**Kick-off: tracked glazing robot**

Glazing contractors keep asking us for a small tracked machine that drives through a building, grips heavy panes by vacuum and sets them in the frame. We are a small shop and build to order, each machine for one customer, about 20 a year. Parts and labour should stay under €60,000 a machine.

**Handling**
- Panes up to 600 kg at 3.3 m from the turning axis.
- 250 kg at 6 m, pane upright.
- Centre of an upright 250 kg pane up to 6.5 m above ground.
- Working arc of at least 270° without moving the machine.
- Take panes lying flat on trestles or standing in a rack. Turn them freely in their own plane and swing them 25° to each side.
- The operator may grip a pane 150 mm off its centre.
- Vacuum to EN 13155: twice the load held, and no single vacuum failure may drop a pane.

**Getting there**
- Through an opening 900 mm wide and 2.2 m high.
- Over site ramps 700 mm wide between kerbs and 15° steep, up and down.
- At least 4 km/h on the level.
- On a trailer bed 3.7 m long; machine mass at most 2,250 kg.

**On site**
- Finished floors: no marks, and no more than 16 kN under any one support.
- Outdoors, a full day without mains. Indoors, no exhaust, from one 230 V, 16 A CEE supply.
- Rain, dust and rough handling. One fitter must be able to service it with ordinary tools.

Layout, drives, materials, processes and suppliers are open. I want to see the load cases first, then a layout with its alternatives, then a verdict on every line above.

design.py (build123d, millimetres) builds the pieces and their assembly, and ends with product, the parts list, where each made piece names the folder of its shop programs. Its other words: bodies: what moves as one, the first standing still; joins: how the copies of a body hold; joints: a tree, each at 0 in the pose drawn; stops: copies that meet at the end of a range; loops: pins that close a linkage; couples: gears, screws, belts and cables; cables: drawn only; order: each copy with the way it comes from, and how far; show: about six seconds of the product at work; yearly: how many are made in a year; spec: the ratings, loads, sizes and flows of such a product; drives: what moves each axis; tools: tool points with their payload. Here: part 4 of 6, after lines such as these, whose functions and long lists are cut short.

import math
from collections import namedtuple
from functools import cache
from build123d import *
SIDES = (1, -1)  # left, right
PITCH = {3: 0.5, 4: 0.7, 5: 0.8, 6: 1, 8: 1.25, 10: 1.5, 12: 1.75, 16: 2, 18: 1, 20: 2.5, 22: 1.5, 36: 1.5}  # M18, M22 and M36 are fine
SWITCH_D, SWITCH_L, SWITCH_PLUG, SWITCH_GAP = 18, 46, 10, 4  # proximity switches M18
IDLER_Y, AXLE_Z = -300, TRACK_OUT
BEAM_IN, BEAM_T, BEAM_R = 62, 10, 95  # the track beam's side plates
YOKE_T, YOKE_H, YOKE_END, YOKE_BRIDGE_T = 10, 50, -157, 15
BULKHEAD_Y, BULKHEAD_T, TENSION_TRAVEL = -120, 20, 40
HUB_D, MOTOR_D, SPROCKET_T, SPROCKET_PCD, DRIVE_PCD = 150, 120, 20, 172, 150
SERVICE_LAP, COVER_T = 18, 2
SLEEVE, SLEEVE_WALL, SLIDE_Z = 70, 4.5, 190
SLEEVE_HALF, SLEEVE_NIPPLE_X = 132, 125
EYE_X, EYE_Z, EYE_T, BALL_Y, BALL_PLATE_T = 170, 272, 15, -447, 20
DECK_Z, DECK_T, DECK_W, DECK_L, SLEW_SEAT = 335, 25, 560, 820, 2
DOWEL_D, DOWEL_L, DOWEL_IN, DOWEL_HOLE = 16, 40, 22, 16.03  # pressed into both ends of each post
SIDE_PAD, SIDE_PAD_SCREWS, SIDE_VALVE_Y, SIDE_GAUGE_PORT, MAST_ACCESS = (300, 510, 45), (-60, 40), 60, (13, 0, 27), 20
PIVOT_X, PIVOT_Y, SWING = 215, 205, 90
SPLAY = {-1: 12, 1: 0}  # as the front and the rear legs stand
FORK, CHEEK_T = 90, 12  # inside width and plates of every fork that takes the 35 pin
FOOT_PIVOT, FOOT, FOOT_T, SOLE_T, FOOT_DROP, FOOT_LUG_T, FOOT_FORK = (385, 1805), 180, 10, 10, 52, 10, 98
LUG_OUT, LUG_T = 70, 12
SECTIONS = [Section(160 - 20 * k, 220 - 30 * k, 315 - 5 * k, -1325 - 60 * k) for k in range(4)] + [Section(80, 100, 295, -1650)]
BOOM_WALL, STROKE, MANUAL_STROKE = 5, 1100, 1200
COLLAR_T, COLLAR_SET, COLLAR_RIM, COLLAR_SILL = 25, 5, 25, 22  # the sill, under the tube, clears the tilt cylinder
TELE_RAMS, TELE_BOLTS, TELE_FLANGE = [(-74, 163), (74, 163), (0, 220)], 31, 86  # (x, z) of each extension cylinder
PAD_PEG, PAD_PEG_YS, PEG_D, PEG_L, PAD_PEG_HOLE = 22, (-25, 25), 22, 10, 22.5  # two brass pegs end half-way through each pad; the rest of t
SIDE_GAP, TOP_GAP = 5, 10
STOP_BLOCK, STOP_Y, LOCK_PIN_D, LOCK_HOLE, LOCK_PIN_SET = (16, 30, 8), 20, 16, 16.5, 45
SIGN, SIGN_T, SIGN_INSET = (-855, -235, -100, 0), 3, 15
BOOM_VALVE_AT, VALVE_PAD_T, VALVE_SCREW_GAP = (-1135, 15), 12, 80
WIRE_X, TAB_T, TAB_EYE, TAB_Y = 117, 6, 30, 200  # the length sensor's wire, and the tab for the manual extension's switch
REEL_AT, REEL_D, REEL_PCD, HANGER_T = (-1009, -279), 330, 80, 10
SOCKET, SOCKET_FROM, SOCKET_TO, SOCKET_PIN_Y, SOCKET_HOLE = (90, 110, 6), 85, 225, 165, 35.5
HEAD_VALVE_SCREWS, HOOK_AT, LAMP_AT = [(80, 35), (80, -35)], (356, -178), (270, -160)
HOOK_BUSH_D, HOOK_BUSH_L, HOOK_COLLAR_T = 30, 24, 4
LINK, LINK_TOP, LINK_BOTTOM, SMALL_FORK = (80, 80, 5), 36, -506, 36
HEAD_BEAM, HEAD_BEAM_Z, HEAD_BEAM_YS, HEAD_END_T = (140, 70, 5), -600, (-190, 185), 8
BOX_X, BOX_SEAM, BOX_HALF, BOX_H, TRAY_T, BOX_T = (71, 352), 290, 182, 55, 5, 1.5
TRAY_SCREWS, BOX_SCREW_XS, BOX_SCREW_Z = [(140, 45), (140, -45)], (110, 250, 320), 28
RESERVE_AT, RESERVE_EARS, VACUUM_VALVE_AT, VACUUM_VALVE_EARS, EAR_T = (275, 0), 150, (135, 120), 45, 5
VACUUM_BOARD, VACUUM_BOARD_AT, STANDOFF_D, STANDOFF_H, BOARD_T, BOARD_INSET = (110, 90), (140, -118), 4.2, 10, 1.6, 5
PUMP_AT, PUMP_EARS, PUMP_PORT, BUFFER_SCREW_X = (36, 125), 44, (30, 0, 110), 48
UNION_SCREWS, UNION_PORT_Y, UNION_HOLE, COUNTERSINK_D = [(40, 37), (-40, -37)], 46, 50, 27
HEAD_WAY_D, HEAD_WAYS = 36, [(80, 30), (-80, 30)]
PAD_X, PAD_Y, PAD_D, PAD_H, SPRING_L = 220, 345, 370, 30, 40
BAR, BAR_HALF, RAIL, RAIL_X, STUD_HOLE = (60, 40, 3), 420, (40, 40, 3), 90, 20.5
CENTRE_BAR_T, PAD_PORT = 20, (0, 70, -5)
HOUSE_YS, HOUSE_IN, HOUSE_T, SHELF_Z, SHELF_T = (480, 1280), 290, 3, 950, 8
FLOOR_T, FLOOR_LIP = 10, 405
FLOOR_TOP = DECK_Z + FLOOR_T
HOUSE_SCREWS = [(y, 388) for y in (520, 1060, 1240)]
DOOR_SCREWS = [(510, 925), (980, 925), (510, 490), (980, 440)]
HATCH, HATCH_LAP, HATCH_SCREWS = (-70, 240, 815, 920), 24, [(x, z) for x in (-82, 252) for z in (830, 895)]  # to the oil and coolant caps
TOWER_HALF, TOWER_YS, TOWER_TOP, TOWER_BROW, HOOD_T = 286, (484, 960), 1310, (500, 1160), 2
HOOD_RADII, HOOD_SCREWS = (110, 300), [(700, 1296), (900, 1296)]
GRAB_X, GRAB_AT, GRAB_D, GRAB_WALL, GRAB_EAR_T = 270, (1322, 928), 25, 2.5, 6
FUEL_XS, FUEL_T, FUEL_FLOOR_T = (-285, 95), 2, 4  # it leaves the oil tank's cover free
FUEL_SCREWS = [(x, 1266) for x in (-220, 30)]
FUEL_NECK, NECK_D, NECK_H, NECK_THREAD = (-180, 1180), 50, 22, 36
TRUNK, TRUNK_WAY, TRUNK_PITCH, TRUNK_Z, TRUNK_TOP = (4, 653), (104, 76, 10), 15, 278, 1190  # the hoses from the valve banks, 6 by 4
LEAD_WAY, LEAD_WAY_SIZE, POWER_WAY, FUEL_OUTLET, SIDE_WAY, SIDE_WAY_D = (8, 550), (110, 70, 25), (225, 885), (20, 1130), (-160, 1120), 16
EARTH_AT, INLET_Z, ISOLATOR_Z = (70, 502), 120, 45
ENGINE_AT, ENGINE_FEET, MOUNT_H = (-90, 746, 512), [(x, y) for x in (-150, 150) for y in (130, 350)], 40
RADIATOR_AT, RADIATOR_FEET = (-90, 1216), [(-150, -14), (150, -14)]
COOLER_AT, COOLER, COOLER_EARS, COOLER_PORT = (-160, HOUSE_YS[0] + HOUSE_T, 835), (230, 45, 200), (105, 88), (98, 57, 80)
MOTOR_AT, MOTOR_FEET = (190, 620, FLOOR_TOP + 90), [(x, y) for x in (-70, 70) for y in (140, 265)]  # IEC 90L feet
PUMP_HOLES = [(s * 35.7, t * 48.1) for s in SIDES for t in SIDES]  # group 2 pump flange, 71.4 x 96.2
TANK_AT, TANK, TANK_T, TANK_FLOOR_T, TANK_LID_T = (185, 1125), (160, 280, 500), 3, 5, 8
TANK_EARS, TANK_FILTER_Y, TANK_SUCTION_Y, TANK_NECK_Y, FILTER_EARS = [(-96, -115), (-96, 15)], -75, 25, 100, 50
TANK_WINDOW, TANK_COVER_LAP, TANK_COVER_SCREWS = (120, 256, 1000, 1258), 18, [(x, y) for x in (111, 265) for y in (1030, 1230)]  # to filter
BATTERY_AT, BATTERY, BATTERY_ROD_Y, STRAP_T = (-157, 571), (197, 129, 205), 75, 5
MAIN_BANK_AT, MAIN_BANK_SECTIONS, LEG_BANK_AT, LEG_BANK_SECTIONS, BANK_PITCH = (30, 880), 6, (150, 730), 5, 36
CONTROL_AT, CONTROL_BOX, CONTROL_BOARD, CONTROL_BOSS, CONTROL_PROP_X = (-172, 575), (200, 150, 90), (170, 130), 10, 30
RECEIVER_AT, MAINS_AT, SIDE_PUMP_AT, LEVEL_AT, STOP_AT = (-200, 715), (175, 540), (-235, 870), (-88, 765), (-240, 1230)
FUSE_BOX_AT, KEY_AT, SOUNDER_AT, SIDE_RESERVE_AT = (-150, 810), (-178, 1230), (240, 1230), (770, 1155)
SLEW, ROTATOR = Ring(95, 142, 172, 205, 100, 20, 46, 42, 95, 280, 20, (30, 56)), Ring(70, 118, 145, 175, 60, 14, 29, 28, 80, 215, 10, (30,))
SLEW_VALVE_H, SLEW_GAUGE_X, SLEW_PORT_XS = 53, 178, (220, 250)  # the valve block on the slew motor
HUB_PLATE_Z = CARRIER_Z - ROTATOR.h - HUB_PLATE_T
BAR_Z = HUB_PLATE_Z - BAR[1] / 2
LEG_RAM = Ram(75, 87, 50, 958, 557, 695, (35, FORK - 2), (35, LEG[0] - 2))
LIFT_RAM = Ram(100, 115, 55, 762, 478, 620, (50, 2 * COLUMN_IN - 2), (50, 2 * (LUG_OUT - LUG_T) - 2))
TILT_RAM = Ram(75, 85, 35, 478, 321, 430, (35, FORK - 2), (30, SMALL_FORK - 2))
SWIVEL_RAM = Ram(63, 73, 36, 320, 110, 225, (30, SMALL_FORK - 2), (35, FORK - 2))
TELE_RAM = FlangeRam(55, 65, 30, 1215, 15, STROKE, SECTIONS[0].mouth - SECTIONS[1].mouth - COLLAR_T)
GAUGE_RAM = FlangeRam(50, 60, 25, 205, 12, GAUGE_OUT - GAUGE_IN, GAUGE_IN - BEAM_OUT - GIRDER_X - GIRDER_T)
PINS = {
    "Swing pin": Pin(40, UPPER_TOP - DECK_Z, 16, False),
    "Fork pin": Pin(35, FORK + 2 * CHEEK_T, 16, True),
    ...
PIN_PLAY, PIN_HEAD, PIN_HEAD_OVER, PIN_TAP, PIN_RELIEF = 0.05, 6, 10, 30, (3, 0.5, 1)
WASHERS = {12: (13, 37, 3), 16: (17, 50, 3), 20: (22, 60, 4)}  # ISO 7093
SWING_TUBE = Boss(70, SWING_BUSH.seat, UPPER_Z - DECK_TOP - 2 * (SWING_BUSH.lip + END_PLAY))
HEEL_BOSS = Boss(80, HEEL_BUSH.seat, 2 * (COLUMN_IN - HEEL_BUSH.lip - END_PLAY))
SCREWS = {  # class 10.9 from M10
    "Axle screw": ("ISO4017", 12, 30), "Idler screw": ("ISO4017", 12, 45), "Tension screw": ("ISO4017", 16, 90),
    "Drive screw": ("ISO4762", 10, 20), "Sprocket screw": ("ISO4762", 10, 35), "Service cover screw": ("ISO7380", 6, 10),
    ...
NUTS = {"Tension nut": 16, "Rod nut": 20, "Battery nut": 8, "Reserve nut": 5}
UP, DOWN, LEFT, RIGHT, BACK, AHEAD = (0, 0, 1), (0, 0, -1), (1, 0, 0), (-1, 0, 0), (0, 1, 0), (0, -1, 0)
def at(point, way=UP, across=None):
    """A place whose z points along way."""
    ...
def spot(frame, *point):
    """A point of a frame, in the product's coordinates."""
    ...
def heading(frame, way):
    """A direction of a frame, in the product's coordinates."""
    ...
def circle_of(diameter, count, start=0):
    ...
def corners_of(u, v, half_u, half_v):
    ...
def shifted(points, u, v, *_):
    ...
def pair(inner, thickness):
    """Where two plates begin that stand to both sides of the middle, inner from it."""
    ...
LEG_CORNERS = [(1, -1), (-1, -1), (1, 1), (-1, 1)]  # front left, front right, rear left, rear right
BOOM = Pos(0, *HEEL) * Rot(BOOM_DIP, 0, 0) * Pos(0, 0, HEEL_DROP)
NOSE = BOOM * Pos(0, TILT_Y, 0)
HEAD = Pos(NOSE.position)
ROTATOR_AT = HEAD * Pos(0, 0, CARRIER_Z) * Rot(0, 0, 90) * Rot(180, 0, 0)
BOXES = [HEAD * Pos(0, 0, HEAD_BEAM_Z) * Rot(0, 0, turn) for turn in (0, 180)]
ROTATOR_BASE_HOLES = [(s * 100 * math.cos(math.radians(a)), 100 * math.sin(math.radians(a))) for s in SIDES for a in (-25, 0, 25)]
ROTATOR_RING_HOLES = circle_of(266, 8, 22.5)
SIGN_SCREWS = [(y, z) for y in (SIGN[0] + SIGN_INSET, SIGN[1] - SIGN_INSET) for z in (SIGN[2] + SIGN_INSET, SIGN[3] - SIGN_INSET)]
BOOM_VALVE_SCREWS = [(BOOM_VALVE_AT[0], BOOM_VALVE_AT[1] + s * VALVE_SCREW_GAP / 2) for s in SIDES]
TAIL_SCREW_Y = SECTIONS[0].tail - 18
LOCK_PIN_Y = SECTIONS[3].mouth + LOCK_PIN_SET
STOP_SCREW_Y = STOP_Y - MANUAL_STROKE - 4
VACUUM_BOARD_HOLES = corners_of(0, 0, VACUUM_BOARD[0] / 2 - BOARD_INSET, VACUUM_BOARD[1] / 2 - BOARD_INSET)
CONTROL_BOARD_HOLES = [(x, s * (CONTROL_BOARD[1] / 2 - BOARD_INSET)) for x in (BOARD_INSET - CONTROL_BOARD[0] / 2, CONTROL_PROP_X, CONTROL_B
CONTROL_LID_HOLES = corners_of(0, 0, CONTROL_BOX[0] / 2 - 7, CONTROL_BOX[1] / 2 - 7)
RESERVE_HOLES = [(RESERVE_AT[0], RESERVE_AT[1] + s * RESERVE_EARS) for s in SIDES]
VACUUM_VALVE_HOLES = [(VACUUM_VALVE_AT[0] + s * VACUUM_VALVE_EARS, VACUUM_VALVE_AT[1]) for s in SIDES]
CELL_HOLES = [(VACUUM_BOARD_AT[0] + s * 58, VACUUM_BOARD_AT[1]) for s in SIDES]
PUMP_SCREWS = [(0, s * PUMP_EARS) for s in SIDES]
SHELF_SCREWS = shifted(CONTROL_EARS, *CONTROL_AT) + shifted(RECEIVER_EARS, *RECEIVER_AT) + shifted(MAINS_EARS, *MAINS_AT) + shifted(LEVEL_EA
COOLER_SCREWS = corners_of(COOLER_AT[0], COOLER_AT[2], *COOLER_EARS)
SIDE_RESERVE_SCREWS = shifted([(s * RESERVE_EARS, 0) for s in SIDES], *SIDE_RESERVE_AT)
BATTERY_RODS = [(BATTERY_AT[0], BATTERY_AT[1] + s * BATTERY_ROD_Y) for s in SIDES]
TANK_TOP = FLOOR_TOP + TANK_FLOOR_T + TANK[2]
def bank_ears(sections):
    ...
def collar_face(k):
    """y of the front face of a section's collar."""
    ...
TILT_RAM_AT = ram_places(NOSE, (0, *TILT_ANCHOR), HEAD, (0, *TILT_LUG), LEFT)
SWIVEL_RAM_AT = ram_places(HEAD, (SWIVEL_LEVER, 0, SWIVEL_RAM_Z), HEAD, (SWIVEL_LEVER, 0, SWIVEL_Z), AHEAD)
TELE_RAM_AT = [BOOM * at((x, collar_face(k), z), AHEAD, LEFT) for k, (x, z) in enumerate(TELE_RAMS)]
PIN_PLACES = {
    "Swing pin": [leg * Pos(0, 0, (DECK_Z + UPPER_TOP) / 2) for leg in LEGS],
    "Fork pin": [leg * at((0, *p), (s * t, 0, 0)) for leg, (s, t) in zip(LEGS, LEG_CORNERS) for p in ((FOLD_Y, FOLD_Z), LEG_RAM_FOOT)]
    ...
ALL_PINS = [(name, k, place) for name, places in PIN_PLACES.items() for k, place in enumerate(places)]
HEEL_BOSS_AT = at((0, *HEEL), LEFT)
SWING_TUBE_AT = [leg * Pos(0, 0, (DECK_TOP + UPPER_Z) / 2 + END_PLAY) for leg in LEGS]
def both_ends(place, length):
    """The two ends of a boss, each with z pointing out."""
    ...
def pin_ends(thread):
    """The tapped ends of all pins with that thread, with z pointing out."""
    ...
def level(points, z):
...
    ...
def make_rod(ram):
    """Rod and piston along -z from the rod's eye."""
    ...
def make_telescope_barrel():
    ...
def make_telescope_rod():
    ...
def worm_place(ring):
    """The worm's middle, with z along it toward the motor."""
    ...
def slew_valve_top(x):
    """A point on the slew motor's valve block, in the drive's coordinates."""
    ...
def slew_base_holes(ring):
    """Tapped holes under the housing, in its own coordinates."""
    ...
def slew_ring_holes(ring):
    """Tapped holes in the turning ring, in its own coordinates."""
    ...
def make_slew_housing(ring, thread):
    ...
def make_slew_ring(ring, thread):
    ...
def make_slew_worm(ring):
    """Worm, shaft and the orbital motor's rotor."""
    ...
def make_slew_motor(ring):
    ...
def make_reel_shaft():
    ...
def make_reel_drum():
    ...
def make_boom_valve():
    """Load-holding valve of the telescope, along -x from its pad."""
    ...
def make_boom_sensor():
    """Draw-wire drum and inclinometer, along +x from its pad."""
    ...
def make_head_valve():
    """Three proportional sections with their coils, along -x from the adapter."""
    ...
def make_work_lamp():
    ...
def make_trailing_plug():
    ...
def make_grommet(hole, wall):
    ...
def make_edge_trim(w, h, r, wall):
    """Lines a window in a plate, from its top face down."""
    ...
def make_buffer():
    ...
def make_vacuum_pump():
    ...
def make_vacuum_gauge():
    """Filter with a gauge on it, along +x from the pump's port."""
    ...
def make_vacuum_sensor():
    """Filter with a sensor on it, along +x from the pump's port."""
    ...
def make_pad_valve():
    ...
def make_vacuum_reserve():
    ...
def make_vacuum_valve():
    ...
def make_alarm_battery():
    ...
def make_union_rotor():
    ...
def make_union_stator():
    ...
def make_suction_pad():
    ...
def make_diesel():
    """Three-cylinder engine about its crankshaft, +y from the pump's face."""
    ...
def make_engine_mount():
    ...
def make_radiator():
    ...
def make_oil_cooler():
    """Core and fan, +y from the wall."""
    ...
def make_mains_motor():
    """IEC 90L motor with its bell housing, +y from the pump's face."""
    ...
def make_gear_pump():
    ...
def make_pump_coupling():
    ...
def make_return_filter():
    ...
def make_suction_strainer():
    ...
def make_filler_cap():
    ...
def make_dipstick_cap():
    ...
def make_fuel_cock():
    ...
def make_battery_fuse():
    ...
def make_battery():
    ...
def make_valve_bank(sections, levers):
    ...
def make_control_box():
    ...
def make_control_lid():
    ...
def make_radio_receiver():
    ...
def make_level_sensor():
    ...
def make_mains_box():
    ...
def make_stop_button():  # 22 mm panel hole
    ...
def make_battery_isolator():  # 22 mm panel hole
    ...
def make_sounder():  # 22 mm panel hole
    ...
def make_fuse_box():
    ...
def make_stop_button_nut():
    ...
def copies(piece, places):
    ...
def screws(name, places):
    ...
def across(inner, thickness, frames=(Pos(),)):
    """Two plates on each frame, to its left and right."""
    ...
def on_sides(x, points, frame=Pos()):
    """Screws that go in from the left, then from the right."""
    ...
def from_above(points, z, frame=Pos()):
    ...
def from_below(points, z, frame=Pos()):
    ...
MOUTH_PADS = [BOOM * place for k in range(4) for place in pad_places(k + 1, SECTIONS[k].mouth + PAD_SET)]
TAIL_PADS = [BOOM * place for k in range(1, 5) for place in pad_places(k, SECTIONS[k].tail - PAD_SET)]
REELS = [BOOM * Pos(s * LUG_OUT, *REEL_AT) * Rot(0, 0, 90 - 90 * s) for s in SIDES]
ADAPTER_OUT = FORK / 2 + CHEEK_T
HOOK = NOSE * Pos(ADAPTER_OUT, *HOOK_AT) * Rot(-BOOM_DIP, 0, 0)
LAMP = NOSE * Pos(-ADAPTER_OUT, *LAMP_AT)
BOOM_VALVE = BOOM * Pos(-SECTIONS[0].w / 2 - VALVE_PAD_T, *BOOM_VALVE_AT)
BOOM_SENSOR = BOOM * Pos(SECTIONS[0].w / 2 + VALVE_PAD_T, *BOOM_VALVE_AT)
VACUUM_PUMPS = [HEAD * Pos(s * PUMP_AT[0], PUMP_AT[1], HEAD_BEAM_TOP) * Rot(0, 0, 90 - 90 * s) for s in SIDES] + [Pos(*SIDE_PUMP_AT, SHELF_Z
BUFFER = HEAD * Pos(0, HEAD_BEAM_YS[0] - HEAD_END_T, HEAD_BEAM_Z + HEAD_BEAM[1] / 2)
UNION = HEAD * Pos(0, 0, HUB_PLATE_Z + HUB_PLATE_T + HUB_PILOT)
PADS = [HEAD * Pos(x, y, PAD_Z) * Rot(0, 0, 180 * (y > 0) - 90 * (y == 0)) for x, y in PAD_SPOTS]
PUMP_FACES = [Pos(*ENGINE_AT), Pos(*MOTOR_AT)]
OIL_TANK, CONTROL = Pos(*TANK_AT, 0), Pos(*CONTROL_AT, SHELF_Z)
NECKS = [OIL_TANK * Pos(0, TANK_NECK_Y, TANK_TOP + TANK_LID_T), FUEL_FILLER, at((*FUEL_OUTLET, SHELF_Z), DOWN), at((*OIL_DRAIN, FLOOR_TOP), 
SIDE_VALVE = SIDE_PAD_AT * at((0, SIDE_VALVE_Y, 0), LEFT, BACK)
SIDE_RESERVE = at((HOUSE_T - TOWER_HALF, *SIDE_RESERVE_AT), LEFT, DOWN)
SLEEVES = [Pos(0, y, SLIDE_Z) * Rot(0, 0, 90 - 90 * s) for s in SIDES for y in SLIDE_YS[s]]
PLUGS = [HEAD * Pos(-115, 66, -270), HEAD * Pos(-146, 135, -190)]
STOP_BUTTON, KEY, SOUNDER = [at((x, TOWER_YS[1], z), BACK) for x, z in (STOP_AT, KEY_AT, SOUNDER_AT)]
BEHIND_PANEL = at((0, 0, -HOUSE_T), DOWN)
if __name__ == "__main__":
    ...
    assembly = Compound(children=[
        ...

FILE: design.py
        BOOM * Pos(0, collar_face(1), 0) * make_first_collar(),  # First collar-1
        BOOM * Pos(0, collar_face(2), 0) * make_second_collar(),  # Second collar-1
        BOOM * Pos(0, collar_face(3), 0) * make_third_collar(),  # Third collar-1
        *copies(make_boom_lug(), across(LUG_OUT - LUG_T, LUG_T, [BOOM])),  # Boom lug
        HEEL_BOSS_AT * make_heel_boss(),  # Heel boss-1
        *copies(make_heel_bush(), both_ends(HEEL_BOSS_AT, HEEL_BOSS.length)),  # Heel bush
        *copies(make_wear_pad(), MOUTH_PADS + TAIL_PADS),  # Wear pad
        *copies(make_wear_pad_peg(), [pad * Pos(-PAD_PEG, y, TOP_GAP + BOOM_WALL) for pad in MOUTH_PADS for y in PAD_PEG_YS]),  # Wear pad peg
        *copies(make_wear_pad_peg(), [pad * Pos(-PAD_PEG, y, PEG_L - BOOM_WALL) for pad in TAIL_PADS for y in PAD_PEG_YS]),  # Wear pad peg

        BOOM * Pos(0, STOP_Y, SECTIONS[4].h / 2) * make_stop_block(),  # Stop block-1
        BOOM * Pos(0, STOP_SCREW_Y, SECTIONS[3].h / 2) * make_screw("Stop screw"),  # Stop screw-1
        BOOM * at((0, LOCK_PIN_Y, 0), LEFT) * make_lock_pin(SECTIONS[3].w),  # Lock pin-1
        *copies(make_telescope_barrel(), TELE_RAM_AT),  # Telescope barrel
        *copies(make_telescope_rod(), [ram * Pos(0, 0, TELE_RAM.shoulder) for ram in TELE_RAM_AT]),  # Telescope rod
        *screws("Telescope flange screw", [place for ram in TELE_RAM_AT for place in from_above(corners_of(0, 0, TELE_BOLTS, TELE_BOLTS), TELE_RAM.flange, ram)]),  # Telescope flange screw
        *copies(make_nut("Rod nut"), [ram * Pos(0, 0, TELE_RAM.shoulder + COLLAR_T) for ram in TELE_RAM_AT]),  # Rod nut
        *copies(make_name_plate(), across(SECTIONS[0].w / 2, SIGN_T, [BOOM])),  # Name plate
        *screws("Name plate screw", on_sides(SECTIONS[0].w / 2 + SIGN_T, SIGN_SCREWS, BOOM)),  # Name plate screw
        BOOM * make_tail_cover(),  # Tail cover-1
        *screws("Tail cover screw", both_ends(BOOM * Pos(0, TAIL_SCREW_Y, 0), SECTIONS[0].h + 2 * SIGN_T)),  # Tail cover screw
        *copies(make_valve_pad(), [BOOM * Pos(x, 0, 0) for x in (-SECTIONS[0].w / 2, SECTIONS[0].w / 2 + VALVE_PAD_T)]),  # Valve pad
        BOOM_VALVE * make_boom_valve(),  # Boom valve-1
        BOOM_SENSOR * make_boom_sensor(),  # Boom sensor-1
        *screws("Boom valve screw", on_sides(SECTIONS[0].w / 2 + VALVE_PAD_T + 40, BOOM_VALVE_SCREWS, BOOM)),  # Boom valve screw
        *copies(make_reel_hanger(), across(LUG_OUT - HANGER_T, HANGER_T, [BOOM])),  # Reel hanger
        REELS[0] * make_reel_shaft(),  # Cable reel shaft-1
        REELS[0] * make_reel_drum(),  # Cable reel drum-1
        REELS[1] * make_reel_shaft(),  # Hose reel shaft-1
        REELS[1] * make_reel_drum(),  # Hose reel drum-1
        *screws("Reel screw", [reel * at(p, RIGHT) for reel in REELS for p in upright(-HANGER_T, circle_of(REEL_PCD, 4, 45))]),  # Reel screw

        NOSE * make_adapter_socket(),  # Adapter socket-1
        *copies(make_adapter_plate(), across(FORK / 2, CHEEK_T, [NOSE])),  # Adapter plate
        NOSE * Pos(0, TAB_Y, SOCKET[1] / 2) * make_switch_tab(),  # Switch tab-1
        NOSE * at((ADAPTER_OUT, *HEAD_VALVE_SCREWS[0]), LEFT) * make_wire_anchor(),  # Wire anchor-1
        NOSE * Pos(-ADAPTER_OUT, 0, 0) * make_head_valve(),  # Head valve-1
        *screws("Head valve screw", [NOSE * at(p, RIGHT) for p in upright(-ADAPTER_OUT - 70, HEAD_VALVE_SCREWS)]),  # Head valve screw
        HOOK * make_hook(),  # Hook-1
        HOOK * make_hook_bush(),  # Hook bush-1
        HOOK * at((HOOK_BUSH_L, 0, 0), LEFT) * make_screw("Hook screw"),  # Hook screw-1
        LAMP * make_work_lamp(),  # Work lamp-1
        LAMP * at((-6, 0, 0), RIGHT) * make_screw("Lamp screw"),  # Lamp screw-1
        PLUGS[0] * make_trailing_plug(),  # Yellow plug-1
        PLUGS[1] * make_trailing_plug(),  # Green plug-1
        TILT_RAM_AT[0] * make_barrel(TILT_RAM),  # Tilt barrel-1
        TILT_RAM_AT[1] * make_rod(TILT_RAM),  # Tilt rod-1
        HEAD * make_drop_link(),  # Drop link-1
        HEAD * Pos(0, 0, LINK_TOP) * make_link_cap(),  # Link cap-1
        *copies(make_tilt_lug(), across(SMALL_FORK / 2, CHEEK_T, [HEAD])),  # Tilt lug
        *copies(make_swivel_lug(), [HEAD * Pos(0, y, 0) for y in pair(SMALL_FORK / 2, CHEEK_T)]),  # Swivel lug
        SWIVEL_RAM_AT[0] * make_barrel(SWIVEL_RAM),  # Swivel barrel-1
        SWIVEL_RAM_AT[1] * make_rod(SWIVEL_RAM),  # Swivel rod-1

        HEAD * Pos(0, 0, HEAD_BEAM_Z) * make_head_beam(),  # Head beam-1
        *copies(make_grommet(HEAD_WAY_D, HEAD_BEAM[2]), on_sides(HEAD_BEAM[0] / 2, HEAD_WAYS, BOXES[0])),  # Beam grommet
        BUFFER * Pos(0, HEAD_END_T, 0) * make_head_end_plate(),  # Head end plate-1
        BUFFER * make_buffer(),  # Buffer-1
        *screws("Buffer screw", [BUFFER * at((s * BUFFER_SCREW_X, -12, -16), AHEAD) for s in SIDES]),  # Buffer screw
        *copies(make_swivel_cheek(), [HEAD * Pos(0, y, 0) for y in pair(FORK / 2, CHEEK_T)]),  # Swivel cheek
        HEAD * Pos(0, 0, HEAD_BEAM_Z) * make_carrier_plate(),  # Carrier plate-1
        ROTATOR_AT * make_slew_housing(ROTATOR, 12),  # Rotator housing-1
        ROTATOR_AT * make_slew_ring(ROTATOR, 10),  # Rotator ring-1
        ROTATOR_AT * make_slew_worm(ROTATOR),  # Rotator worm-1
        ROTATOR_AT * make_slew_motor(ROTATOR),  # Rotator motor-1
        *screws("Rotator screw", from_above(ROTATOR_BASE_HOLES, HEAD_BEAM_Z, HEAD)),  # Rotator screw
        *copies(make_head_tray(), BOXES),  # Head tray
        *screws("Tray screw", [place for box in BOXES for place in from_above(TRAY_SCREWS, TRAY_T, box)]),  # Tray screw
        *copies(make_vacuum_reserve(), [box * Pos(*RESERVE_AT, TRAY_T) for box in BOXES] + [SIDE_RESERVE]),  # Vacuum reserve
        *copies(make_vacuum_valve(), [box * Pos(*VACUUM_VALVE_AT, TRAY_T) for box in BOXES]),  # Vacuum valve
        BOXES[1] * Pos(*VACUUM_BOARD_AT, TRAY_T) * make_alarm_battery(),  # Alarm battery-1
        *screws("Vacuum part screw", [place for box in BOXES for place in from_above(RESERVE_HOLES + VACUUM_VALVE_HOLES, TRAY_T + EAR_T, box)] + from_above(CELL_HOLES, TRAY_T + EAR_T, BOXES[1])),  # Vacuum part screw
        *copies(make_standoff(), from_above(shifted(VACUUM_BOARD_HOLES, *VACUUM_BOARD_AT), 0, BOXES[0])),  # Standoff
        BOXES[0] * Pos(*VACUUM_BOARD_AT, STANDOFF_H) * make_vacuum_board(),  # Vacuum board-1
        *screws("Board screw", from_above(shifted(VACUUM_BOARD_HOLES, *VACUUM_BOARD_AT), STANDOFF_H + BOARD_T, BOXES[0])),  # Board screw
        *copies(make_head_box(), BOXES),  # Head box
        *copies(make_box_end(), BOXES),  # Box end
        *screws("Box screw", [box * at((x, s * BOX_HALF, BOX_SCREW_Z), (0, s, 0)) for box in BOXES for s in SIDES for x in BOX_SCREW_XS]),  # Box screw
        *copies(make_vacuum_pump(), VACUUM_PUMPS),  # Vacuum pump
        *copies(make_vacuum_gauge(), [pump * Pos(PUMP_PORT) for pump in VACUUM_PUMPS[:2]] + [SIDE_VALVE * Pos(SIDE_GAUGE_PORT)]),  # Vacuum gauge
        VACUUM_PUMPS[2] * Pos(PUMP_PORT) * make_vacuum_sensor(),  # Vacuum sensor-1
        *screws("Vacuum pump screw", [place for pump in VACUUM_PUMPS for place in from_above(PUMP_SCREWS, 6, pump)]),  # Vacuum pump screw
        UNION * make_union_rotor(),  # Union rotor-1
        UNION * make_union_stator(),  # Union stator-1
        *screws("Union screw", from_below(UNION_SCREWS, HUB_PLATE_Z, HEAD)),  # Union screw
        HEAD * Pos(0, 0, HUB_PLATE_Z) * make_hub_plate(),  # Hub plate-1
        *screws("Hub screw", from_below(ROTATOR_RING_HOLES, HUB_PLATE_Z, HEAD)),  # Hub screw
        *copies(make_pad_rail(), [HEAD * Pos(s * RAIL_X, 0, BAR_Z) for s in SIDES]),  # Pad rail
        *copies(make_pad_bar(), [HEAD * Pos(0, s * PAD_Y, BAR_Z) for s in SIDES]),  # Pad bar
        *copies(make_bar_cap(), across(BAR_HALF, BAR[2], [HEAD * Pos(0, s * PAD_Y, BAR_Z) for s in SIDES])),  # Bar cap
        HEAD * Pos(0, 0, HUB_PLATE_Z - BAR[1]) * make_centre_bar(),  # Centre bar-1
        *copies(make_pad_spring(), PADS),  # Pad spring
        *copies(make_pad_stud(), PADS[:4]),  # Pad stud
        PADS[4] * make_centre_stud(),  # Centre stud-1
        *copies(make_suction_pad(), PADS),  # Suction pad
        *copies(make_pad_valve(), [pad * Pos(PAD_PORT) for pad in PADS]),  # Pad valve

        *copies(make_swing_pin(), PIN_PLACES["Swing pin"]),  # Swing pin
        *copies(make_fork_pin(), PIN_PLACES["Fork pin"]),  # Fork pin
        *copies(make_leg_head_pin(), PIN_PLACES["Leg head pin"]),  # Leg head pin
        *copies(make_foot_pin(), PIN_PLACES["Foot pin"]),  # Foot pin
        *copies(make_column_pin(), PIN_PLACES["Column pin"]),  # Column pin
        *copies(make_lift_pin(), PIN_PLACES["Lift pin"]),  # Lift pin
        *copies(make_lug_pin(), PIN_PLACES["Lug pin"]),  # Lug pin
        *copies(make_washer(12), pin_ends(12)),  # Pin washer M12
        *copies(make_washer(16), pin_ends(16)),  # Pin washer M16
        *copies(make_washer(20), pin_ends(20)),  # Pin washer M20
        *screws("Pin screw M12", [end * Pos(0, 0, WASHERS[12][2]) for end in pin_ends(12)]),  # Pin screw M12
        *screws("Pin screw M16", [end * Pos(0, 0, WASHERS[16][2]) for end in pin_ends(16)]),  # Pin screw M16
        *screws("Pin screw M20", [end * Pos(0, 0, WASHERS[20][2]) for end in pin_ends(20)]),  # Pin screw M20
        *copies(make_grease_nipple(), [place * Pos(0, 0, PINS[name].grip / 2 + PIN_HEAD) for name, _, place in ALL_PINS if PINS[name].greased]),  # Grease nipple
        *copies(make_grease_nipple(), [tube * at((0, -SWING_TUBE.d / 2, 0), AHEAD) for tube in SWING_TUBE_AT]),  # Grease nipple
        *copies(make_grease_nipple(), [sleeve * Pos(SLEEVE_NIPPLE_X, 0, SLEEVE / 2) for sleeve in SLEEVES]),  # Grease nipple

        Pos(*ENGINE_AT) * make_diesel(),  # Diesel-1
        *copies(make_engine_mount(), from_above(shifted(ENGINE_FEET, *ENGINE_AT), FLOOR_TOP)),  # Engine mount
        *screws("Engine screw", from_above(shifted(ENGINE_FEET, *ENGINE_AT), FLOOR_TOP + MOUNT_H + 10)),  # Engine screw
        Pos(*RADIATOR_AT, FLOOR_TOP) * make_radiator(),  # Radiator-1
        Pos(*MOTOR_AT) * make_mains_motor(),  # Mains motor-1
        *screws("Motor screw", from_above(shifted(MOTOR_FEET, *MOTOR_AT), FLOOR_TOP + 10)),  # Motor screw
        *copies(make_pump_coupling(), PUMP_FACES),  # Pump coupling
        PUMP_FACES[0] * make_gear_pump(),  # Diesel pump-1
        PUMP_FACES[1] * make_gear_pump(),  # Mains pump-1
        *screws("Pump screw", [face * at((x, -16, z), AHEAD) for face in PUMP_FACES for x, z in PUMP_HOLES]),  # Pump screw
        OIL_TANK * Pos(0, 0, FLOOR_TOP) * make_oil_tank_floor(),  # Oil tank floor-1
        *copies(make_oil_tank_half(), [OIL_TANK * Pos(0, 0, FLOOR_TOP + TANK_FLOOR_T) * Rot(0, 0, turn) for turn in (0, 180)]),  # Oil tank half
        OIL_TANK * Pos(0, 0, TANK_TOP) * make_oil_tank_lid(),  # Oil tank lid-1
        OIL_TANK * Pos(0, TANK_FILTER_Y, TANK_TOP + TANK_LID_T) * make_return_filter(),  # Return filter-1
        OIL_TANK * Pos(0, TANK_SUCTION_Y, TANK_TOP + TANK_LID_T) * make_suction_strainer(),  # Suction strainer-1
        *screws("Filter screw", from_above([(s * FILTER_EARS, y) for y in (TANK_FILTER_Y, TANK_SUCTION_Y) for s in SIDES], TANK_TOP + TANK_LID_T + 10, OIL_TANK)),  # Filter screw
        *screws("Floor screw", from_above(shifted(RADIATOR_FEET, *RADIATOR_AT) + shifted(TANK_EARS, *TANK_AT), FLOOR_TOP + TANK_FLOOR_T)),  # Floor screw
        *copies(make_filler_neck(), NECKS),  # Filler neck
        NECKS[0] * Pos(0, 0, NECK_H) * make_dipstick_cap(),  # Dipstick cap-1
        NECKS[1] * Pos(0, 0, NECK_H) * make_filler_cap(),  # Filler cap-1
        NECKS[2] * Pos(0, 0, NECK_H) * make_fuel_cock(),  # Fuel cock-1
        NECKS[3] * Pos(0, 0, NECK_H) * make_drain_plug(),  # Drain plug-1
        Pos(*BATTERY_AT, FLOOR_TOP) * make_battery_frame(),  # Battery frame-1
        Pos(*BATTERY_AT, FLOOR_TOP) * make_battery(),  # Battery-1
        Pos(BATTERY_AT[0] - 75, BATTERY_AT[1] + 35, FLOOR_TOP + BATTERY[2]) * make_battery_fuse(),  # Battery fuse-1
        *screws("Earth screw", [Pos(*EARTH_AT, z) for z in (FLOOR_TOP, SHELF_Z)]),  # Earth screw
        Pos(*TRUNK, FLOOR_TOP) * make_edge_trim(*TRUNK_WAY, FLOOR_T),  # Floor trim-1
        Pos(*BATTERY_AT, FLOOR_TOP + BATTERY[2]) * make_battery_strap(),  # Battery strap-1
        *screws("Battery rod", from_above(BATTERY_RODS, DECK_Z + SCREWS["Battery rod"][2])),  # Battery rod
        *copies(make_nut("Battery nut"), from_above(BATTERY_RODS, FLOOR_TOP + BATTERY[2] + STRAP_T)),  # Battery nut

        *copies(make_housing_side(), across(HOUSE_IN, HOUSE_T)),  # Housing side
        Pos(0, HOUSE_YS[0], 0) * make_housing_front(),  # Housing front-1
        Pos(COOLER_AT) * make_oil_cooler(),  # Oil cooler-1
        *screws("Cooler screw", [at((x, HOUSE_YS[0], z), AHEAD) for x, z in COOLER_SCREWS]),  # Cooler screw
        Pos(0, HOUSE_YS[1], 0) * make_housing_rear(),  # Housing rear-1
        Pos(0, 0, SHELF_Z) * make_shelf(),  # Shelf-1
        Pos(0, 0, SHELF_Z - SHELF_T) * make_heat_shield(),  # Heat shield-1
        Pos(0, 0, SHELF_Z) * make_tank_cover(),  # Tank cover-1
        *screws("Tank cover screw", from_above(TANK_COVER_SCREWS, SHELF_Z + COVER_T)),  # Tank cover screw
        Pos(*TRUNK, SHELF_Z) * make_edge_trim(*TRUNK_WAY, SHELF_T),  # Shelf trim-1
        Pos(*LEAD_WAY, SHELF_Z) * make_edge_trim(*LEAD_WAY_SIZE, SHELF_T),  # Lead trim-1
        Pos(0, HOUSE_YS[1], 0) * make_hatch(),  # Hatch-1
        Pos(0, HOUSE_YS[1], 0) * make_ramp_plate(),  # Ramp plate-1
        *screws("Hatch screw", [at((x, HOUSE_YS[1] + COVER_T, z), BACK) for x, z in HATCH_SCREWS]),  # Hatch screw
        *copies(make_clinch_nut(), [place * Rot(180, 0, 0) for place in on_sides(HOUSE_IN, DOOR_SCREWS) + on_sides(TOWER_HALF - HOUSE_T, HOOD_SCREWS)]),  # Clinch nut
        *copies(make_clinch_nut(), [at((x, HOUSE_YS[1] - HOUSE_T, z), AHEAD) for x, z in HATCH_SCREWS]),  # Clinch nut
        Pos() * make_tower(),  # Tower-1
        at((SIDE_WAY[0], TOWER_YS[0], SIDE_WAY[1]), AHEAD) * make_grommet(SIDE_WAY_D, HOUSE_T),  # Tower grommet-1
        Pos(0, TOWER_YS[1], 0) * make_tower_rear(),  # Tower rear-1
        *screws("Reserve screw", [at(p, RIGHT) for p in upright(-TOWER_HALF, SIDE_RESERVE_SCREWS)]),  # Reserve screw
        *copies(make_nut("Reserve nut"), [at(p, LEFT) for p in upright(HOUSE_T + EAR_T - TOWER_HALF, SIDE_RESERVE_SCREWS)]),  # Reserve nut
        *copies(make_grab_ear(), across(GRAB_X, GRAB_EAR_T)),  # Grab ear
        Pos(0, *GRAB_AT) * make_grab_rail(),  # Grab rail-1
        *screws("Housing screw", on_sides(HOUSE_IN + HOUSE_T, HOUSE_SCREWS)),  # Housing screw
        *copies(make_door(), across(HOUSE_IN + HOUSE_T, COVER_T)),  # Door
        *screws("Door screw", on_sides(HOUSE_IN + HOUSE_T + COVER_T, DOOR_SCREWS)),  # Door screw
        Pos() * make_hood_skin(),  # Hood skin-1
        *copies(make_hood_side(), across(TOWER_HALF, HOOD_T)),  # Hood side
        *screws("Hood screw", on_sides(TOWER_HALF + HOOD_T, HOOD_SCREWS)),  # Hood screw
        Pos(0, 0, SHELF_Z) * make_fuel_tank_floor(),  # Fuel tank floor-1
        Pos() * make_fuel_tank_shell(),  # Fuel tank shell-1
        *copies(make_fuel_tank_end(), [Pos(x, 0, 0) for x in (FUEL_XS[1] - FUEL_T, FUEL_XS[0])]),  # Fuel tank end
        *screws("Fuel tank screw", from_above(FUEL_SCREWS, SHELF_Z + FUEL_FLOOR_T)),  # Fuel tank screw
        Pos(*MAIN_BANK_AT, SHELF_Z) * make_valve_bank(MAIN_BANK_SECTIONS, True),  # Main valve bank-1
        Pos(*LEG_BANK_AT, SHELF_Z) * make_valve_bank(LEG_BANK_SECTIONS, False),  # Leg valve bank-1
        *screws("Bank screw", from_above(shifted(bank_ears(MAIN_BANK_SECTIONS), *MAIN_BANK_AT) + shifted(bank_ears(LEG_BANK_SECTIONS), *LEG_BANK_AT), SHELF_Z + 10)),  # Bank screw
        CONTROL * make_control_box(),  # Control box-1
        CONTROL * Pos(0, 0, CONTROL_BOSS) * make_control_board(),  # Control board-1
        *screws("Board screw", from_above(CONTROL_BOARD_HOLES, CONTROL_BOSS + BOARD_T, CONTROL)),  # Board screw
        CONTROL * Pos(0, 0, CONTROL_BOX[2]) * make_control_lid(),  # Control lid-1
        *screws("Lid screw", from_above(CONTROL_LID_HOLES, CONTROL_BOX[2] + 4, CONTROL)),  # Lid screw
        Pos(*RECEIVER_AT, SHELF_Z) * make_radio_receiver(),  # Radio receiver-1
        Pos(*MAINS_AT, SHELF_Z) * make_mains_box(),  # Mains box-1
        Pos(*LEVEL_AT, SHELF_Z) * make_level_sensor(),  # Level sensor-1
        Pos(*FUSE_BOX_AT, SHELF_Z) * make_fuse_box(),  # Fuse box-1
        *screws("Shelf screw", from_above(SHELF_SCREWS, SHELF_Z + 5)),  # Shelf screw
        STOP_BUTTON * make_stop_button(),  # Stop button-1
        STOP_BUTTON * BEHIND_PANEL * make_stop_button_nut(),  # Stop button nut-1
        KEY * Pos(0, 0, -HOUSE_T) * make_battery_isolator(),  # Battery isolator-1
        SOUNDER * make_sounder(),  # Sounder-1
        *copies(make_stop_button_nut(), [KEY, SOUNDER * BEHIND_PANEL]),  # Panel nut
    ])


# ---------------------------------------------------------------- pieces

BLACK, MAGENTA, NAVY, GREY, STEEL = "black paint", "#dd4fa6 paint", "#1d1f2e paint", "#b9c2c9 paint", "zinc steel"
S355, SHEET = "structural steel S355", "steel DC01"
MADE = [
    (S355, BLACK, """Girder, Belly plate, Cross plate, Saddle, Gauge sleeve, Bumper, Bumper cap, Lashing eye, Ball plate,
        Inner track plate, Outer track plate, Track top plate, Bulkhead, Gauge slide, Yoke arm, Yoke bridge, Post, Slew stop, Slew dog, Mast foot, Mast,
        Swing tube, Lower rib, Upper rib, Leg cheek, Leg tube, Leg extension, Leg strap, Leg cap, Leg head plate, Foot arm, Fork boss, Foot boss,
        Column flange, Column side, Column boss, Column front, Column back, Outer boom, First extension, Second extension, Third extension, Manual extension,
        Outer collar, First collar, Second collar, Third collar, Boom lug, Heel boss, Stop block, Valve pad, Reel hanger,
        Adapter socket, Adapter plate, Switch tab, Drop link, Link cap, Tilt lug, Swivel lug, Head beam, Head end plate, Swivel cheek, Carrier plate"""),
    ("wear steel 450 HB", MAGENTA, "Deck"),
    (S355, MAGENTA, "Upper plate, Foot plate, Foot lug, Pad bar, Bar cap"),
    (S355, GREY, "Hub plate, Pad rail, Centre bar"),
    ("mild steel S235", BLACK, """Floor, Housing side, Housing front, Housing rear, Shelf, Heat shield, Tower, Tower rear, Grab ear, Grab rail, Tail cover, Head tray,
        Oil tank floor, Oil tank half, Oil tank lid, Filler neck, Battery frame, Battery strap"""),
    ("mild steel S235", MAGENTA, "Fuel tank floor, Name plate"),
    (SHEET, MAGENTA, "Door, Head box, Box end, Fuel tank shell, Fuel tank end"),
    (SHEET, NAVY, "Hood skin, Hood side"),
    (SHEET, BLACK, "Service cover, Hatch, Tank cover"),
    ("wear steel 450 HB", BLACK, "Sprocket"),
    ("alloy steel 42CrMo4", STEEL, ", ".join(PINS)),
    ("phosphor bronze", "bronze", "Swing bush, Fork bush, Heel bush"),
    ("PA6", "#e8e4d4 plastic", "Wear pad, Leg shoe, Leg guide"),
    ("stainless steel 304", "stainless steel", "Pad spring"),
    ("FR4", "green plastic", "Control board, Vacuum board"),
]


def thread(d, start, way, length, male=False):
    return {"male": male, "d": d, "pitch": PITCH[d], "from": list(start), "to": list(Vector(start) + Vector(way) * length)}


def tapped(d, depth, way, *starts):
    return [thread(d, start, way, depth) for start in starts]


def bought(what, finish, kg, threads=(), material="steel"):
    return {"bought": what, "finish": finish, "material": material, "grams": round(1000 * kg), **({"threads": list(threads)} if threads else {})}


def ram_pieces(name, ram, finish, barrel_kg, rod_kg, rod_threads=(), bar=210, fitted=", with load-holding valve"):
    what = f"hydraulic cylinder {ram.bore}/{ram.rod} x {ram.stroke}, {bar} bar, double-acting{fitted}"
    return {f"{name} barrel": bought(what, finish, barrel_kg), f"{name} rod": bought(what, "chrome", rod_kg, rod_threads)}


def slew_pieces(name, ring, what, base_thread, ring_thread, kg):
    return {
        f"{name} housing": bought(what, BLACK, kg[0], tapped(base_thread, 30, UP, *slew_base_holes(ring))),
        f"{name} ring": bought(what, "blackened steel", kg[1], tapped(ring_thread, 2 * ring_thread, DOWN, *slew_ring_holes(ring))),
        f"{name} worm": bought(what, "steel", kg[2]),
        f"{name} motor": bought(what, BLACK, kg[3]),
    }


TRAVEL_DRIVE = "travel drive: piston motor 12 and 5 cm3, shifting by pressure, with planetary gearbox 30:1 and spring-applied brake"
UNION_NAME, HOOK_NAME = "two-passage vacuum rotary union", "bolt-on load hook 1 t with safety latch, swinging on its own bush"
CABLE_REEL = "spring cable reel 5 m, 6 x 2.5 mm2 and a CAN pair, with slip rings"
PUMP_THREADS = tapped(8, 20, BACK, *[(x, 0, z) for x, z in PUMP_HOLES])
REEL_THREADS = tapped(8, 10, LEFT, *upright(0, circle_of(REEL_PCD, 4, 45)))
PIECES = {
    **{name.strip(): {"folder": name.strip().lower().replace(" ", "_"), "material": material, "finish": finish} for material, finish, names in MADE for name in names.split(",")},
    **{name: {"bought": f"{norm} M{d}x{length}"} for name, (norm, d, length) in SCREWS.items()},
    **{name: {"bought": f"ISO4032 M{d}"} for name, d in NUTS.items()},
    **{f"Pin washer M{d}": bought(f"large washer ISO 7093 for M{d}", STEEL, kg) for d, kg in ((12, 0.022), (16, 0.041), (20, 0.077))},
    "Standoff": {"bought": f"STANDOFF M3x{STANDOFF_H}"},
    "Grease nipple": bought("grease nipple DIN 71412 A M6", STEEL, 0.003, [thread(6, (0, 0, 0), DOWN, 4, True)]),
    "Clinch nut": {"bought": "CLINCH M6"},
    "Post dowel": {"bought": f"ISO2338 {DOWEL_D}x{DOWEL_L}"},
    "Wear pad peg": bought("brass screw plug DIN 906 M22 x 1.5", "brass", 0.028, [thread(PEG_D, (0, 0, 0), DOWN, PEG_L, True)], "brass"),
    "Tow ball": bought("tow ball 50, ISO 1103, M16", "blackened steel", 0.8, [thread(16, (0, 0, 0), DOWN, BALL_PLATE_T - 1, True)]),
    "Lock pin": bought("ball-lock pin 16 x 100", "stainless steel", 0.25),
    "Leg lock pin": bought("ball-lock pin 16 x 80", "stainless steel", 0.22),
    "Swing lock pin": bought("ball-lock pin 16 x 45", "stainless steel", 0.17),
    "Pad stud": bought("shoulder screw ISO 7379 20 x 80 M16", STEEL, 0.3, [thread(16, (0, 0, 0), DOWN, 20, True)]),
    "Centre stud": bought("hexagon-head shoulder screw 20 x 60 M16", STEEL, 0.23, [thread(16, (0, 0, 0), DOWN, 20, True)]),
    "Hook": bought(HOOK_NAME, GREY, 1.1),
    "Hook bush": bought(HOOK_NAME, STEEL, 0.15),
    "Track": bought("rubber track 180 x 72 x 33, non-marking, with steel cords", "#e4ddc4 plastic", 27, material="rubber"),
    "Roller": bought("sealed track roller 90 x 120", "blackened steel", 3.6),
    "Roller axle": bought("sealed track roller 90 x 120", "steel", 0.45, [thread(12, (s * BEAM_IN, 0, 0), (-s, 0, 0), 28) for s in SIDES]),
    "Idler": bought("sealed track idler 238", "blackened steel", 8.5),
    "Idler axle": bought("sealed track idler 238", "steel", 0.55, [thread(12, (s * (BEAM_IN - YOKE_T), 0, 0), (-s, 0, 0), 28) for s in SIDES]),

    "Travel motor": bought(TRAVEL_DRIVE, BLACK, 6.5, tapped(10, 12, LEFT, *upright(-BEAM_IN, circle_of(DRIVE_PCD, 6)))),
    "Travel hub": bought(TRAVEL_DRIVE, MAGENTA, 14, tapped(10, 15, RIGHT, *upright(-SPROCKET_T / 2, circle_of(SPROCKET_PCD, 6)))),
    "Travel rotor": bought(TRAVEL_DRIVE, "steel", 1.5),
    **ram_pieces("Gauge", GAUGE_RAM, BLACK, 2.6, 1.5, tapped(12, 26, DOWN, (0, 0, 0)), fitted=""),
    **ram_pieces("Leg", LEG_RAM, MAGENTA, 12, 16.5, bar=350, fitted=", with load-holding valve and pressure switch"),
    **ram_pieces("Lift", LIFT_RAM, BLACK, 20, 20),
    **ram_pieces("Telescope", TELE_RAM, BLACK, 10.5, 6, [thread(20, (0, 0, COLLAR_T + 23), DOWN, COLLAR_T + 23, True)],
                 fitted=", with two passages through the rod and a sequence valve, piped in steel to the load-holding valve"),
    **ram_pieces("Tilt", TILT_RAM, BLACK, 7, 5, fitted=", with load-holding valve and screwed-in gland"),
    **ram_pieces("Swivel", SWIVEL_RAM, BLACK, 4, 3.5),
    **slew_pieces("Slew", SLEW, "slew drive: ring with two rows of balls for a tilting moment of 75 kN m, worm gearbox 78:1, orbital motor 80 cm3 with counterbalance valve", 16, 16, (48, 20, 3, 5)),
    **slew_pieces("Rotator", ROTATOR, "slew drive: four-point ball ring, worm gearbox 62:1, orbital motor 32 cm3 with counterbalance valve", 12, 10, (19.5, 8.5, 1, 1.3)),
    "Cable reel shaft": bought(CABLE_REEL, "chrome", 2, REEL_THREADS),
    "Cable reel drum": bought(CABLE_REEL, BLACK, 10),
    "Hose reel shaft": bought("spring twin hose reel 5 m, DN8, with swivel", "chrome", 2.5, REEL_THREADS),
    "Hose reel drum": bought("spring twin hose reel 5 m, DN8, with swivel", BLACK, 14),
    "Boom valve": bought("double counterbalance (load-holding) valve G3/8, 350 bar", STEEL, 3),
    "Boom sensor": bought("boom length and angle sensor: draw wire 5 m and inclinometer, 12 V 1 W, CAN", BLACK, 1.4, material="aluminium"),
    "Wire anchor": bought("spacer bolt M8 with wire clamp", STEEL, 0.07, [thread(8, (0, 0, 0), DOWN, 10, True)]),
    "Proximity switch": bought("inductive proximity switch M18 x 1, flush, 8 mm, 12 V, with M12 plug", "stainless steel", 0.05, [thread(SWITCH_D, (0, 0, 0), UP, SWITCH_L, True)]),
    "Oil gauge": bought("pressure gauge 50, 250 bar, M12", "stainless steel", 0.15, [thread(12, (0, 0, 0), DOWN, 10, True)]),
    "Head valve": bought("proportional valve block, 3 sections, 12 V 1.5 A each, CAN, with a switch input and terminal box", "aluminium", 5, material="aluminium"),
    "Work lamp": bought("work lamp 12 V 27 W LED", GREY, 0.6, material="aluminium"),
    "Yellow plug": bought("trailing multipole plug for the head", "#f0c419 plastic", 0.08, material="PA6"),
    "Green plug": bought("trailing vacuum alarm plug", "#5fd03a plastic", 0.08, material="PA6"),
    "Beam grommet": bought("rubber grommet for a 36 hole in 5 mm", "black rubber", 0.006, material="rubber"),
    "Tower grommet": bought("rubber grommet for a 16 hole in 3 mm", "black rubber", 0.002, material="rubber"),
    **{name: bought(f"rubber edge trim for {t} mm plate, cut to length", "black rubber", 0.015, material="rubber") for name, t in (("Floor trim", FLOOR_T), ("Shelf trim", SHELF_T), ("Lead trim", SHELF_T))},
    "Buffer": bought("bumper pad 130 x 60 x 12", "black plastic", 0.1, material="HDPE"),
    "Foot sole": bought(f"sole {FOOT} x {FOOT} x {SOLE_T}, non-marking rubber", "#e4ddc4 plastic", 0.4, material="rubber"),
    "Vacuum pump": bought("diaphragm vacuum pump 12 V 60 W, 32 l/min, with a non-return valve in its inlet", BLACK, 1.9, tapped(10, 10, RIGHT, PUMP_PORT), "aluminium"),
    "Vacuum gauge": bought("vacuum filter and water trap with gauge 50", "stainless steel", 0.25, [thread(10, (0, 0, 0), RIGHT, 8, True)]),
    "Vacuum sensor": bought("vacuum filter and water trap with sensor, 12 V, 4 to 20 mA", "stainless steel", 0.2, [thread(10, (0, 0, 0), RIGHT, 8, True)]),
    "Pad valve": bought("vacuum changeover valve M12: joins a pad to the better of two circuits, with a flow fuse", "aluminium", 0.04, [thread(12, (0, 0, 0), DOWN, 10, True)], "aluminium"),
    "Vacuum reserve": bought("flat vacuum reserve tank 1.2 l", "aluminium", 0.9, material="aluminium"),
    "Vacuum valve": bought("vacuum block: 3/2 release valve 12 V 6 W, vacuum sensor", "aluminium", 0.4, material="aluminium"),
    "Alarm battery": bought("sealed lead battery 12 V 0.8 Ah in holder", "black plastic", 0.4, material="ABS"),
    "Union rotor": bought(UNION_NAME, "aluminium", 0.7, tapped(6, 15, UP, *level(UNION_SCREWS, 0)), "aluminium"),
    "Union stator": bought(UNION_NAME, "stainless steel", 0.7),
    "Suction pad": bought("suction pad 370, 180 kg upright at 0.75 bar of vacuum with a factor of 2, on an aluminium plate", "#8f969c plastic", 4.3,
                          tapped(16, 22, DOWN, (0, 0, 0)) + tapped(12, 12, DOWN, PAD_PORT), "aluminium"),
    "Side pad": bought("oval suction pad 300 x 510, 165 kg upright, on an aluminium plate", "black plastic", 7,
                       tapped(10, 20, RIGHT, *[(0, 0, z) for z in SIDE_PAD_SCREWS]) + tapped(12, 16, RIGHT, (0, SIDE_VALVE_Y, 0)), "aluminium"),
    "Side pad valve": bought("hand slide valve 3/2 for vacuum, with gauge port, M12", "aluminium", 0.06, [thread(12, (0, 0, 0), DOWN, 12, True), thread(10, SIDE_GAUGE_PORT, RIGHT, 10)], "aluminium"),
    "Diesel": bought("diesel engine, 3 cylinders, 12.5 kW, with starter, 40 A alternator, silencer with a lagged tail pipe, and air cleaner", "#3b5f8f paint", 88, PUMP_THREADS, "cast iron"),
    "Engine mount": bought("anti-vibration mount 50 x 40, M10", "black rubber", 0.2, [thread(10, (0, 0, 0), DOWN, 10, True), thread(10, (0, 0, MOUNT_H), DOWN, 14)]),
    "Radiator": bought("radiator 340 x 485 for a 12.5 kW diesel", BLACK, 8, material="aluminium"),
    "Oil cooler": bought("oil cooler 230 x 200, 0.08 kW/K at 30 l/min, with bypass, thermostat and fan 12 V 70 W", BLACK, 4.5,
                         tapped(6, 12, BACK, *[(x, 0, z) for x, z in corners_of(0, 0, *COOLER_EARS)]), "aluminium"),
    "Mains motor": bought("motor 230 V 2.2 kW, IEC 90L, with bell housing", "#5a7f9c paint", 23, PUMP_THREADS, "aluminium"),
    "Pump coupling": bought("keyed jaw coupling, size 24", "steel", 0.7),
    "Diesel pump": bought("gear pump group 2, 11 cm3, with check valve", "aluminium", 3.2, material="aluminium"),
    "Mains pump": bought("gear pump group 2, 4 cm3, with check valve", "aluminium", 2.8, material="aluminium"),
    "Return filter": bought("tank-top return filter, 40 l/min, 10 micron", "aluminium", 1.1, material="aluminium"),
    "Suction strainer": bought("tank-top suction pipe with strainer", STEEL, 0.9),
    "Filler cap": bought("filler cap with breather, M36 x 1.5", "black plastic", 0.06, [thread(NECK_THREAD, (0, 0, 0), DOWN, 14, True)], "PA6"),
    "Dipstick cap": bought("filler cap with breather and dipstick, M36 x 1.5", "black plastic", 0.08, [thread(NECK_THREAD, (0, 0, 0), DOWN, 14, True)], "PA6"),
    "Drain plug": bought("screw plug DIN 908 M36 x 1.5, with sealing ring", STEEL, 0.16, [thread(NECK_THREAD, (0, 0, 0), DOWN, 16, True)]),
    "Fuel cock": bought("fuel cock with strainer and sealing washer, M36 x 1.5", "brass", 0.15, [thread(NECK_THREAD, (0, 0, 0), DOWN, 16, True)], "brass"),
    "Battery fuse": bought("pole clamp with a fuse of 50 A", "red plastic", 0.12, material="brass"),
    "Battery": bought("starter battery 12 V 45 Ah", "black plastic", 12, material="PP"),
    "Main valve bank": bought("proportional valve bank, 6 sections, 12 V 0.7 A each, CAN, with main and port reliefs, enable valve, crane or legs changeover valve and hand levers", "#39424a paint", 27, material="cast iron"),
    "Leg valve bank": bought("proportional valve bank, 5 sections, 12 V 0.7 A each, CAN", "#39424a paint", 20, material="cast iron"),
    "Control box": bought("die-cast enclosure 200 x 150 x 94, IP66, with glands", GREY, 1.1,
                          tapped(4, 12, DOWN, *level(CONTROL_LID_HOLES, CONTROL_BOX[2])) + tapped(3, 7, DOWN, *level(CONTROL_BOARD_HOLES, CONTROL_BOSS)), "aluminium"),
    "Control lid": bought("lid with gasket for the enclosure", GREY, 0.3, material="aluminium"),
    "Radio receiver": bought("radio control receiver 12 V 3 W, CAN, with two stop contacts", "#e8b020 plastic", 0.7, material="ABS"),
    "Level sensor": bought("two-axis inclination sensor 12 V 0.5 W, CAN", "black plastic", 0.08, material="PA6"),
    "Pressure sensor": bought("pressure sensor 250 bar, 12 V, 4 to 20 mA", "stainless steel", 0.08, [thread(12, (0, 0, 0), DOWN, 11, True)]),
    "Mains box": bought("mains box 230 V 16 A: inlet, isolator, RCD, motor switch, charger 12 V 20 A", "light grey plastic", 4, material="PC"),
    "Stop button": bought("emergency stop button 22, two break contacts", "red plastic", 0.08, [thread(22, (0, 0, 0), DOWN, 16, True)], "PA6"),
    "Stop button nut": bought("panel nut M22 x 1.5", "black plastic", 0.004, tapped(22, 7, UP, (0, 0, 0)), "PA6"),
    "Panel nut": bought("lock nut M22 x 1.5", "black plastic", 0.004, tapped(22, 7, UP, (0, 0, 0)), "PA6"),
    "Battery isolator": bought("battery isolator switch 12 V 100 A with removable key, for a 22 hole", "black plastic", 0.12, [thread(22, (0, 0, 0), UP, 14, True)], "PA6"),
    "Sounder": bought("panel sounder 22 with warning lamp, 12 V 0.5 W", "red plastic", 0.03, [thread(22, (0, 0, 0), DOWN, 16, True)], "PA6"),
    "Fuse box": bought("blade fuse box 12 V with minus bar: 25, 15 and 7.5 A", "black plastic", 0.12, material="PA6"),
    "Ramp plate": bought("self-adhesive warning plate 160 x 100: on ramps keep the nose uphill, drive up and back down", "#f0c419 paint", 0.065, material="aluminium"),
}
PIECES["Lift barrel"]["threads"] = [thread(12, sensor_port(s), (-s, 0, 0), 14) for s in SIDES]
PIECES["Slew motor"]["threads"] = tapped(12, 12, DOWN, slew_valve_top(SLEW_GAUGE_X))
PIECES["Bulkhead"]["threads"] = tapped(16, BULKHEAD_T, BACK, (0, 0, AXLE_Z))
PIECES["Floor"]["threads"] = tapped(8, FLOOR_T, UP, *level(BATTERY_RODS, DECK_Z))


# ---------------------------------------------------------------- bodies, joins and order of assembly

def nth(name, k, count=1):
    """The k-th set of count copies, k from 0."""
    return [f"{name}-{k * count + i + 1}" for i in range(count)]


def each(name, count=1):
    return nth(name, 0, count)


def ones(*names):
    return [f"{name}-1" for name in names]


def put(names, way=None, travel=300, frame=Pos()):
    return {"put": list(names), **({"from": heading(frame, way), "travel": travel} if way else {})}


def led(names, *moves, frame=Pos()):
    """A step along several straight moves, from its place outward."""
    return {"put": list(names), "path": [heading(frame, move) for move in moves]}


def from_both(names, travel, frame=Pos(), way=LEFT):
    """The first half comes from one side, the second from the other."""
    half = len(names) // 2
    return [put(names[:half], way, travel, frame), put(names[half:], tuple(-v for v in way), travel, frame)]


def aside(name, *steps):
    return {"group": name, "steps": list(steps)}


def within(*steps):
    """All copies that these steps put."""
    return [name for step in steps for name in (within(*step["steps"]) if "steps" in step else step["put"]) if name[0] != "@"]


def joined(kind, these, those):
    JOINS.extend([a, b, kind] for a in these for b in those)


def locked(screws, part):
    """Thread locker."""
    joined("glue", screws, part)


def pinned(name, k, body, *way_on):
    """The steps that fit a pin, its washer, screw and nipple; they move with the fork's body."""
    size, before = PINS[name], ALL_PINS[:[(n, i) for n, i, _ in ALL_PINS].index((name, k))]
    place, alike = PIN_PLACES[name][k], sum(PINS[n].thread == size.thread for n, _, _ in before)
    steps = [put(nth(name, k), UP, size.grip + 10, place), *[led(nth(f"Pin {part} M{size.thread}", alike), heading(place, (0, 0, -35)), *way_on) for part in ("washer", "screw")]]
    locked(steps[2]["put"], nth(name, k))
    if size.greased:
        steps.append(put(nth("Grease nipple", sum(PINS[n].greased for n, _, _ in before)), UP, 20, place))
    BODIES[body] += within(*steps)
    return steps


def bushed(boss_name, bushes, place):
    """The steps that press two bushes into a boss."""
    joined("press", boss_name, bushes)
    return from_both(bushes, 70, place, UP)


def hinge(name, on, moves, frame, point, axis, limits=None, **more):
    JOINTS.append({"name": name, "type": "hinge", "on": on, "moves": moves, "at": spot(frame, *point), "axis": heading(frame, axis), **({"range": list(limits)} if limits else {}), **more})


def slide(name, on, moves, frame, point, axis, limits, **more):
    JOINTS.append({"name": name, "type": "slide", "on": on, "moves": moves, "at": spot(frame, *point), "axis": heading(frame, axis), "range": list(limits), **more})


def drive(joint, by, rated, peak, speed):
    DRIVES_LIST.append({"joint": joint, "by": by, "rated": rated, "peak": peak, "speed": speed, "brake": True})  # but for travel, a valve holds the oil in place of a brake


def ram_between(name, ram, places, base_body, rod_body, copies_of):
    """A cylinder hinged on one body, whose rod is pinned to another."""
    barrel, rod = places
    out = (rod.position - barrel.position).length - ram.closed
    BODIES[f"{name} barrel"], BODIES[f"{name} rod"] = copies_of[:1], copies_of[1:]
    hinge(f"{name} barrel", base_body, f"{name} barrel", barrel, (0, 0, 0), LEFT)
    slide(f"{name} rod", f"{name} barrel", f"{name} rod", barrel, (0, 0, ram.barrel), UP, (-out, ram.stroke - out))
    LOOPS.append({"between": [f"{name} rod", rod_body], "at": spot(rod, 0, 0, 0), "axis": heading(rod, LEFT)})


def worm_drive(name, piece, ring, frame, base_body, ratio):
    BODIES[f"{name} worm"] = ones(f"{piece} worm")
    hinge(f"{name} worm", base_body, f"{name} worm", frame * worm_place(ring), (0, 0, 0), UP)
    COUPLES.append({"follows": f"{name} worm", "drive": name, "ratio": ratio, "between": ones(f"{piece} worm", f"{piece} ring"), "unit": True})


BODIES = {name: [] for name in ("chassis", "column", "boom", "first stage", "second stage", "third stage", "manual stage", "drop link", "head", "pad frame")}
JOINS, JOINTS, STOPS, LOOPS, COUPLES, DRIVES_LIST, ORDER = [], [], [], [], [], [], []  # all welds are MAG; the seams of both tanks are closed and leak-tested
SIDE_NAMES, LEG_NAMES = ("left", "right"), ("front left", "front right", "rear left", "rear right")
PIN_OUT, INDEX_OUT = 94, 62  # a leg's lock pins are clear of their holes
NIPPLES = sum(PINS[name].greased for name, _, _ in ALL_PINS)  # those in pins; the swing tubes' and the sleeves' follow
SPREAD = {f"{name} swing": SWING / 2 - SPLAY[t] for name, (_, t) in zip(LEG_NAMES, LEG_CORNERS)}

# Chassis
girders = each("Girder", 2)
joined("weld", girders, ones("Belly plate", "Floor", "Bumper") + each("Cross plate", 2) + each("Saddle", 2) + each("Gauge sleeve", 4))
joined("weld", ones("Floor"), ones("Battery frame"))
joined("weld", ones("Bumper"), each("Bumper cap", 2) + ones("Ball plate"))
for k in range(2):
    joined("weld", nth("Bumper cap", k), nth("Lashing eye", k))
ORDER += [
    put(girders[:1]), put(ones("Belly plate") + each("Saddle", 2), RIGHT), put(each("Cross plate", 2), RIGHT), put(girders[1:], RIGHT), put(each("Gauge sleeve", 4), LEFT),
    put(each("Grease nipple", NIPPLES + 8)[-4:], UP, 20),
    put(ones("Floor"), UP), put(ones("Battery frame"), UP), put(ones("Floor trim"), UP, 40), put(nth("Earth screw", 0), UP, 40), put(ones("Bumper"), AHEAD), *from_both(each("Bumper cap", 2), 60), *from_both(each("Lashing eye", 2), 60), put(ones("Ball plate"), UP), put(ones("Tow ball"), UP, 60),
]
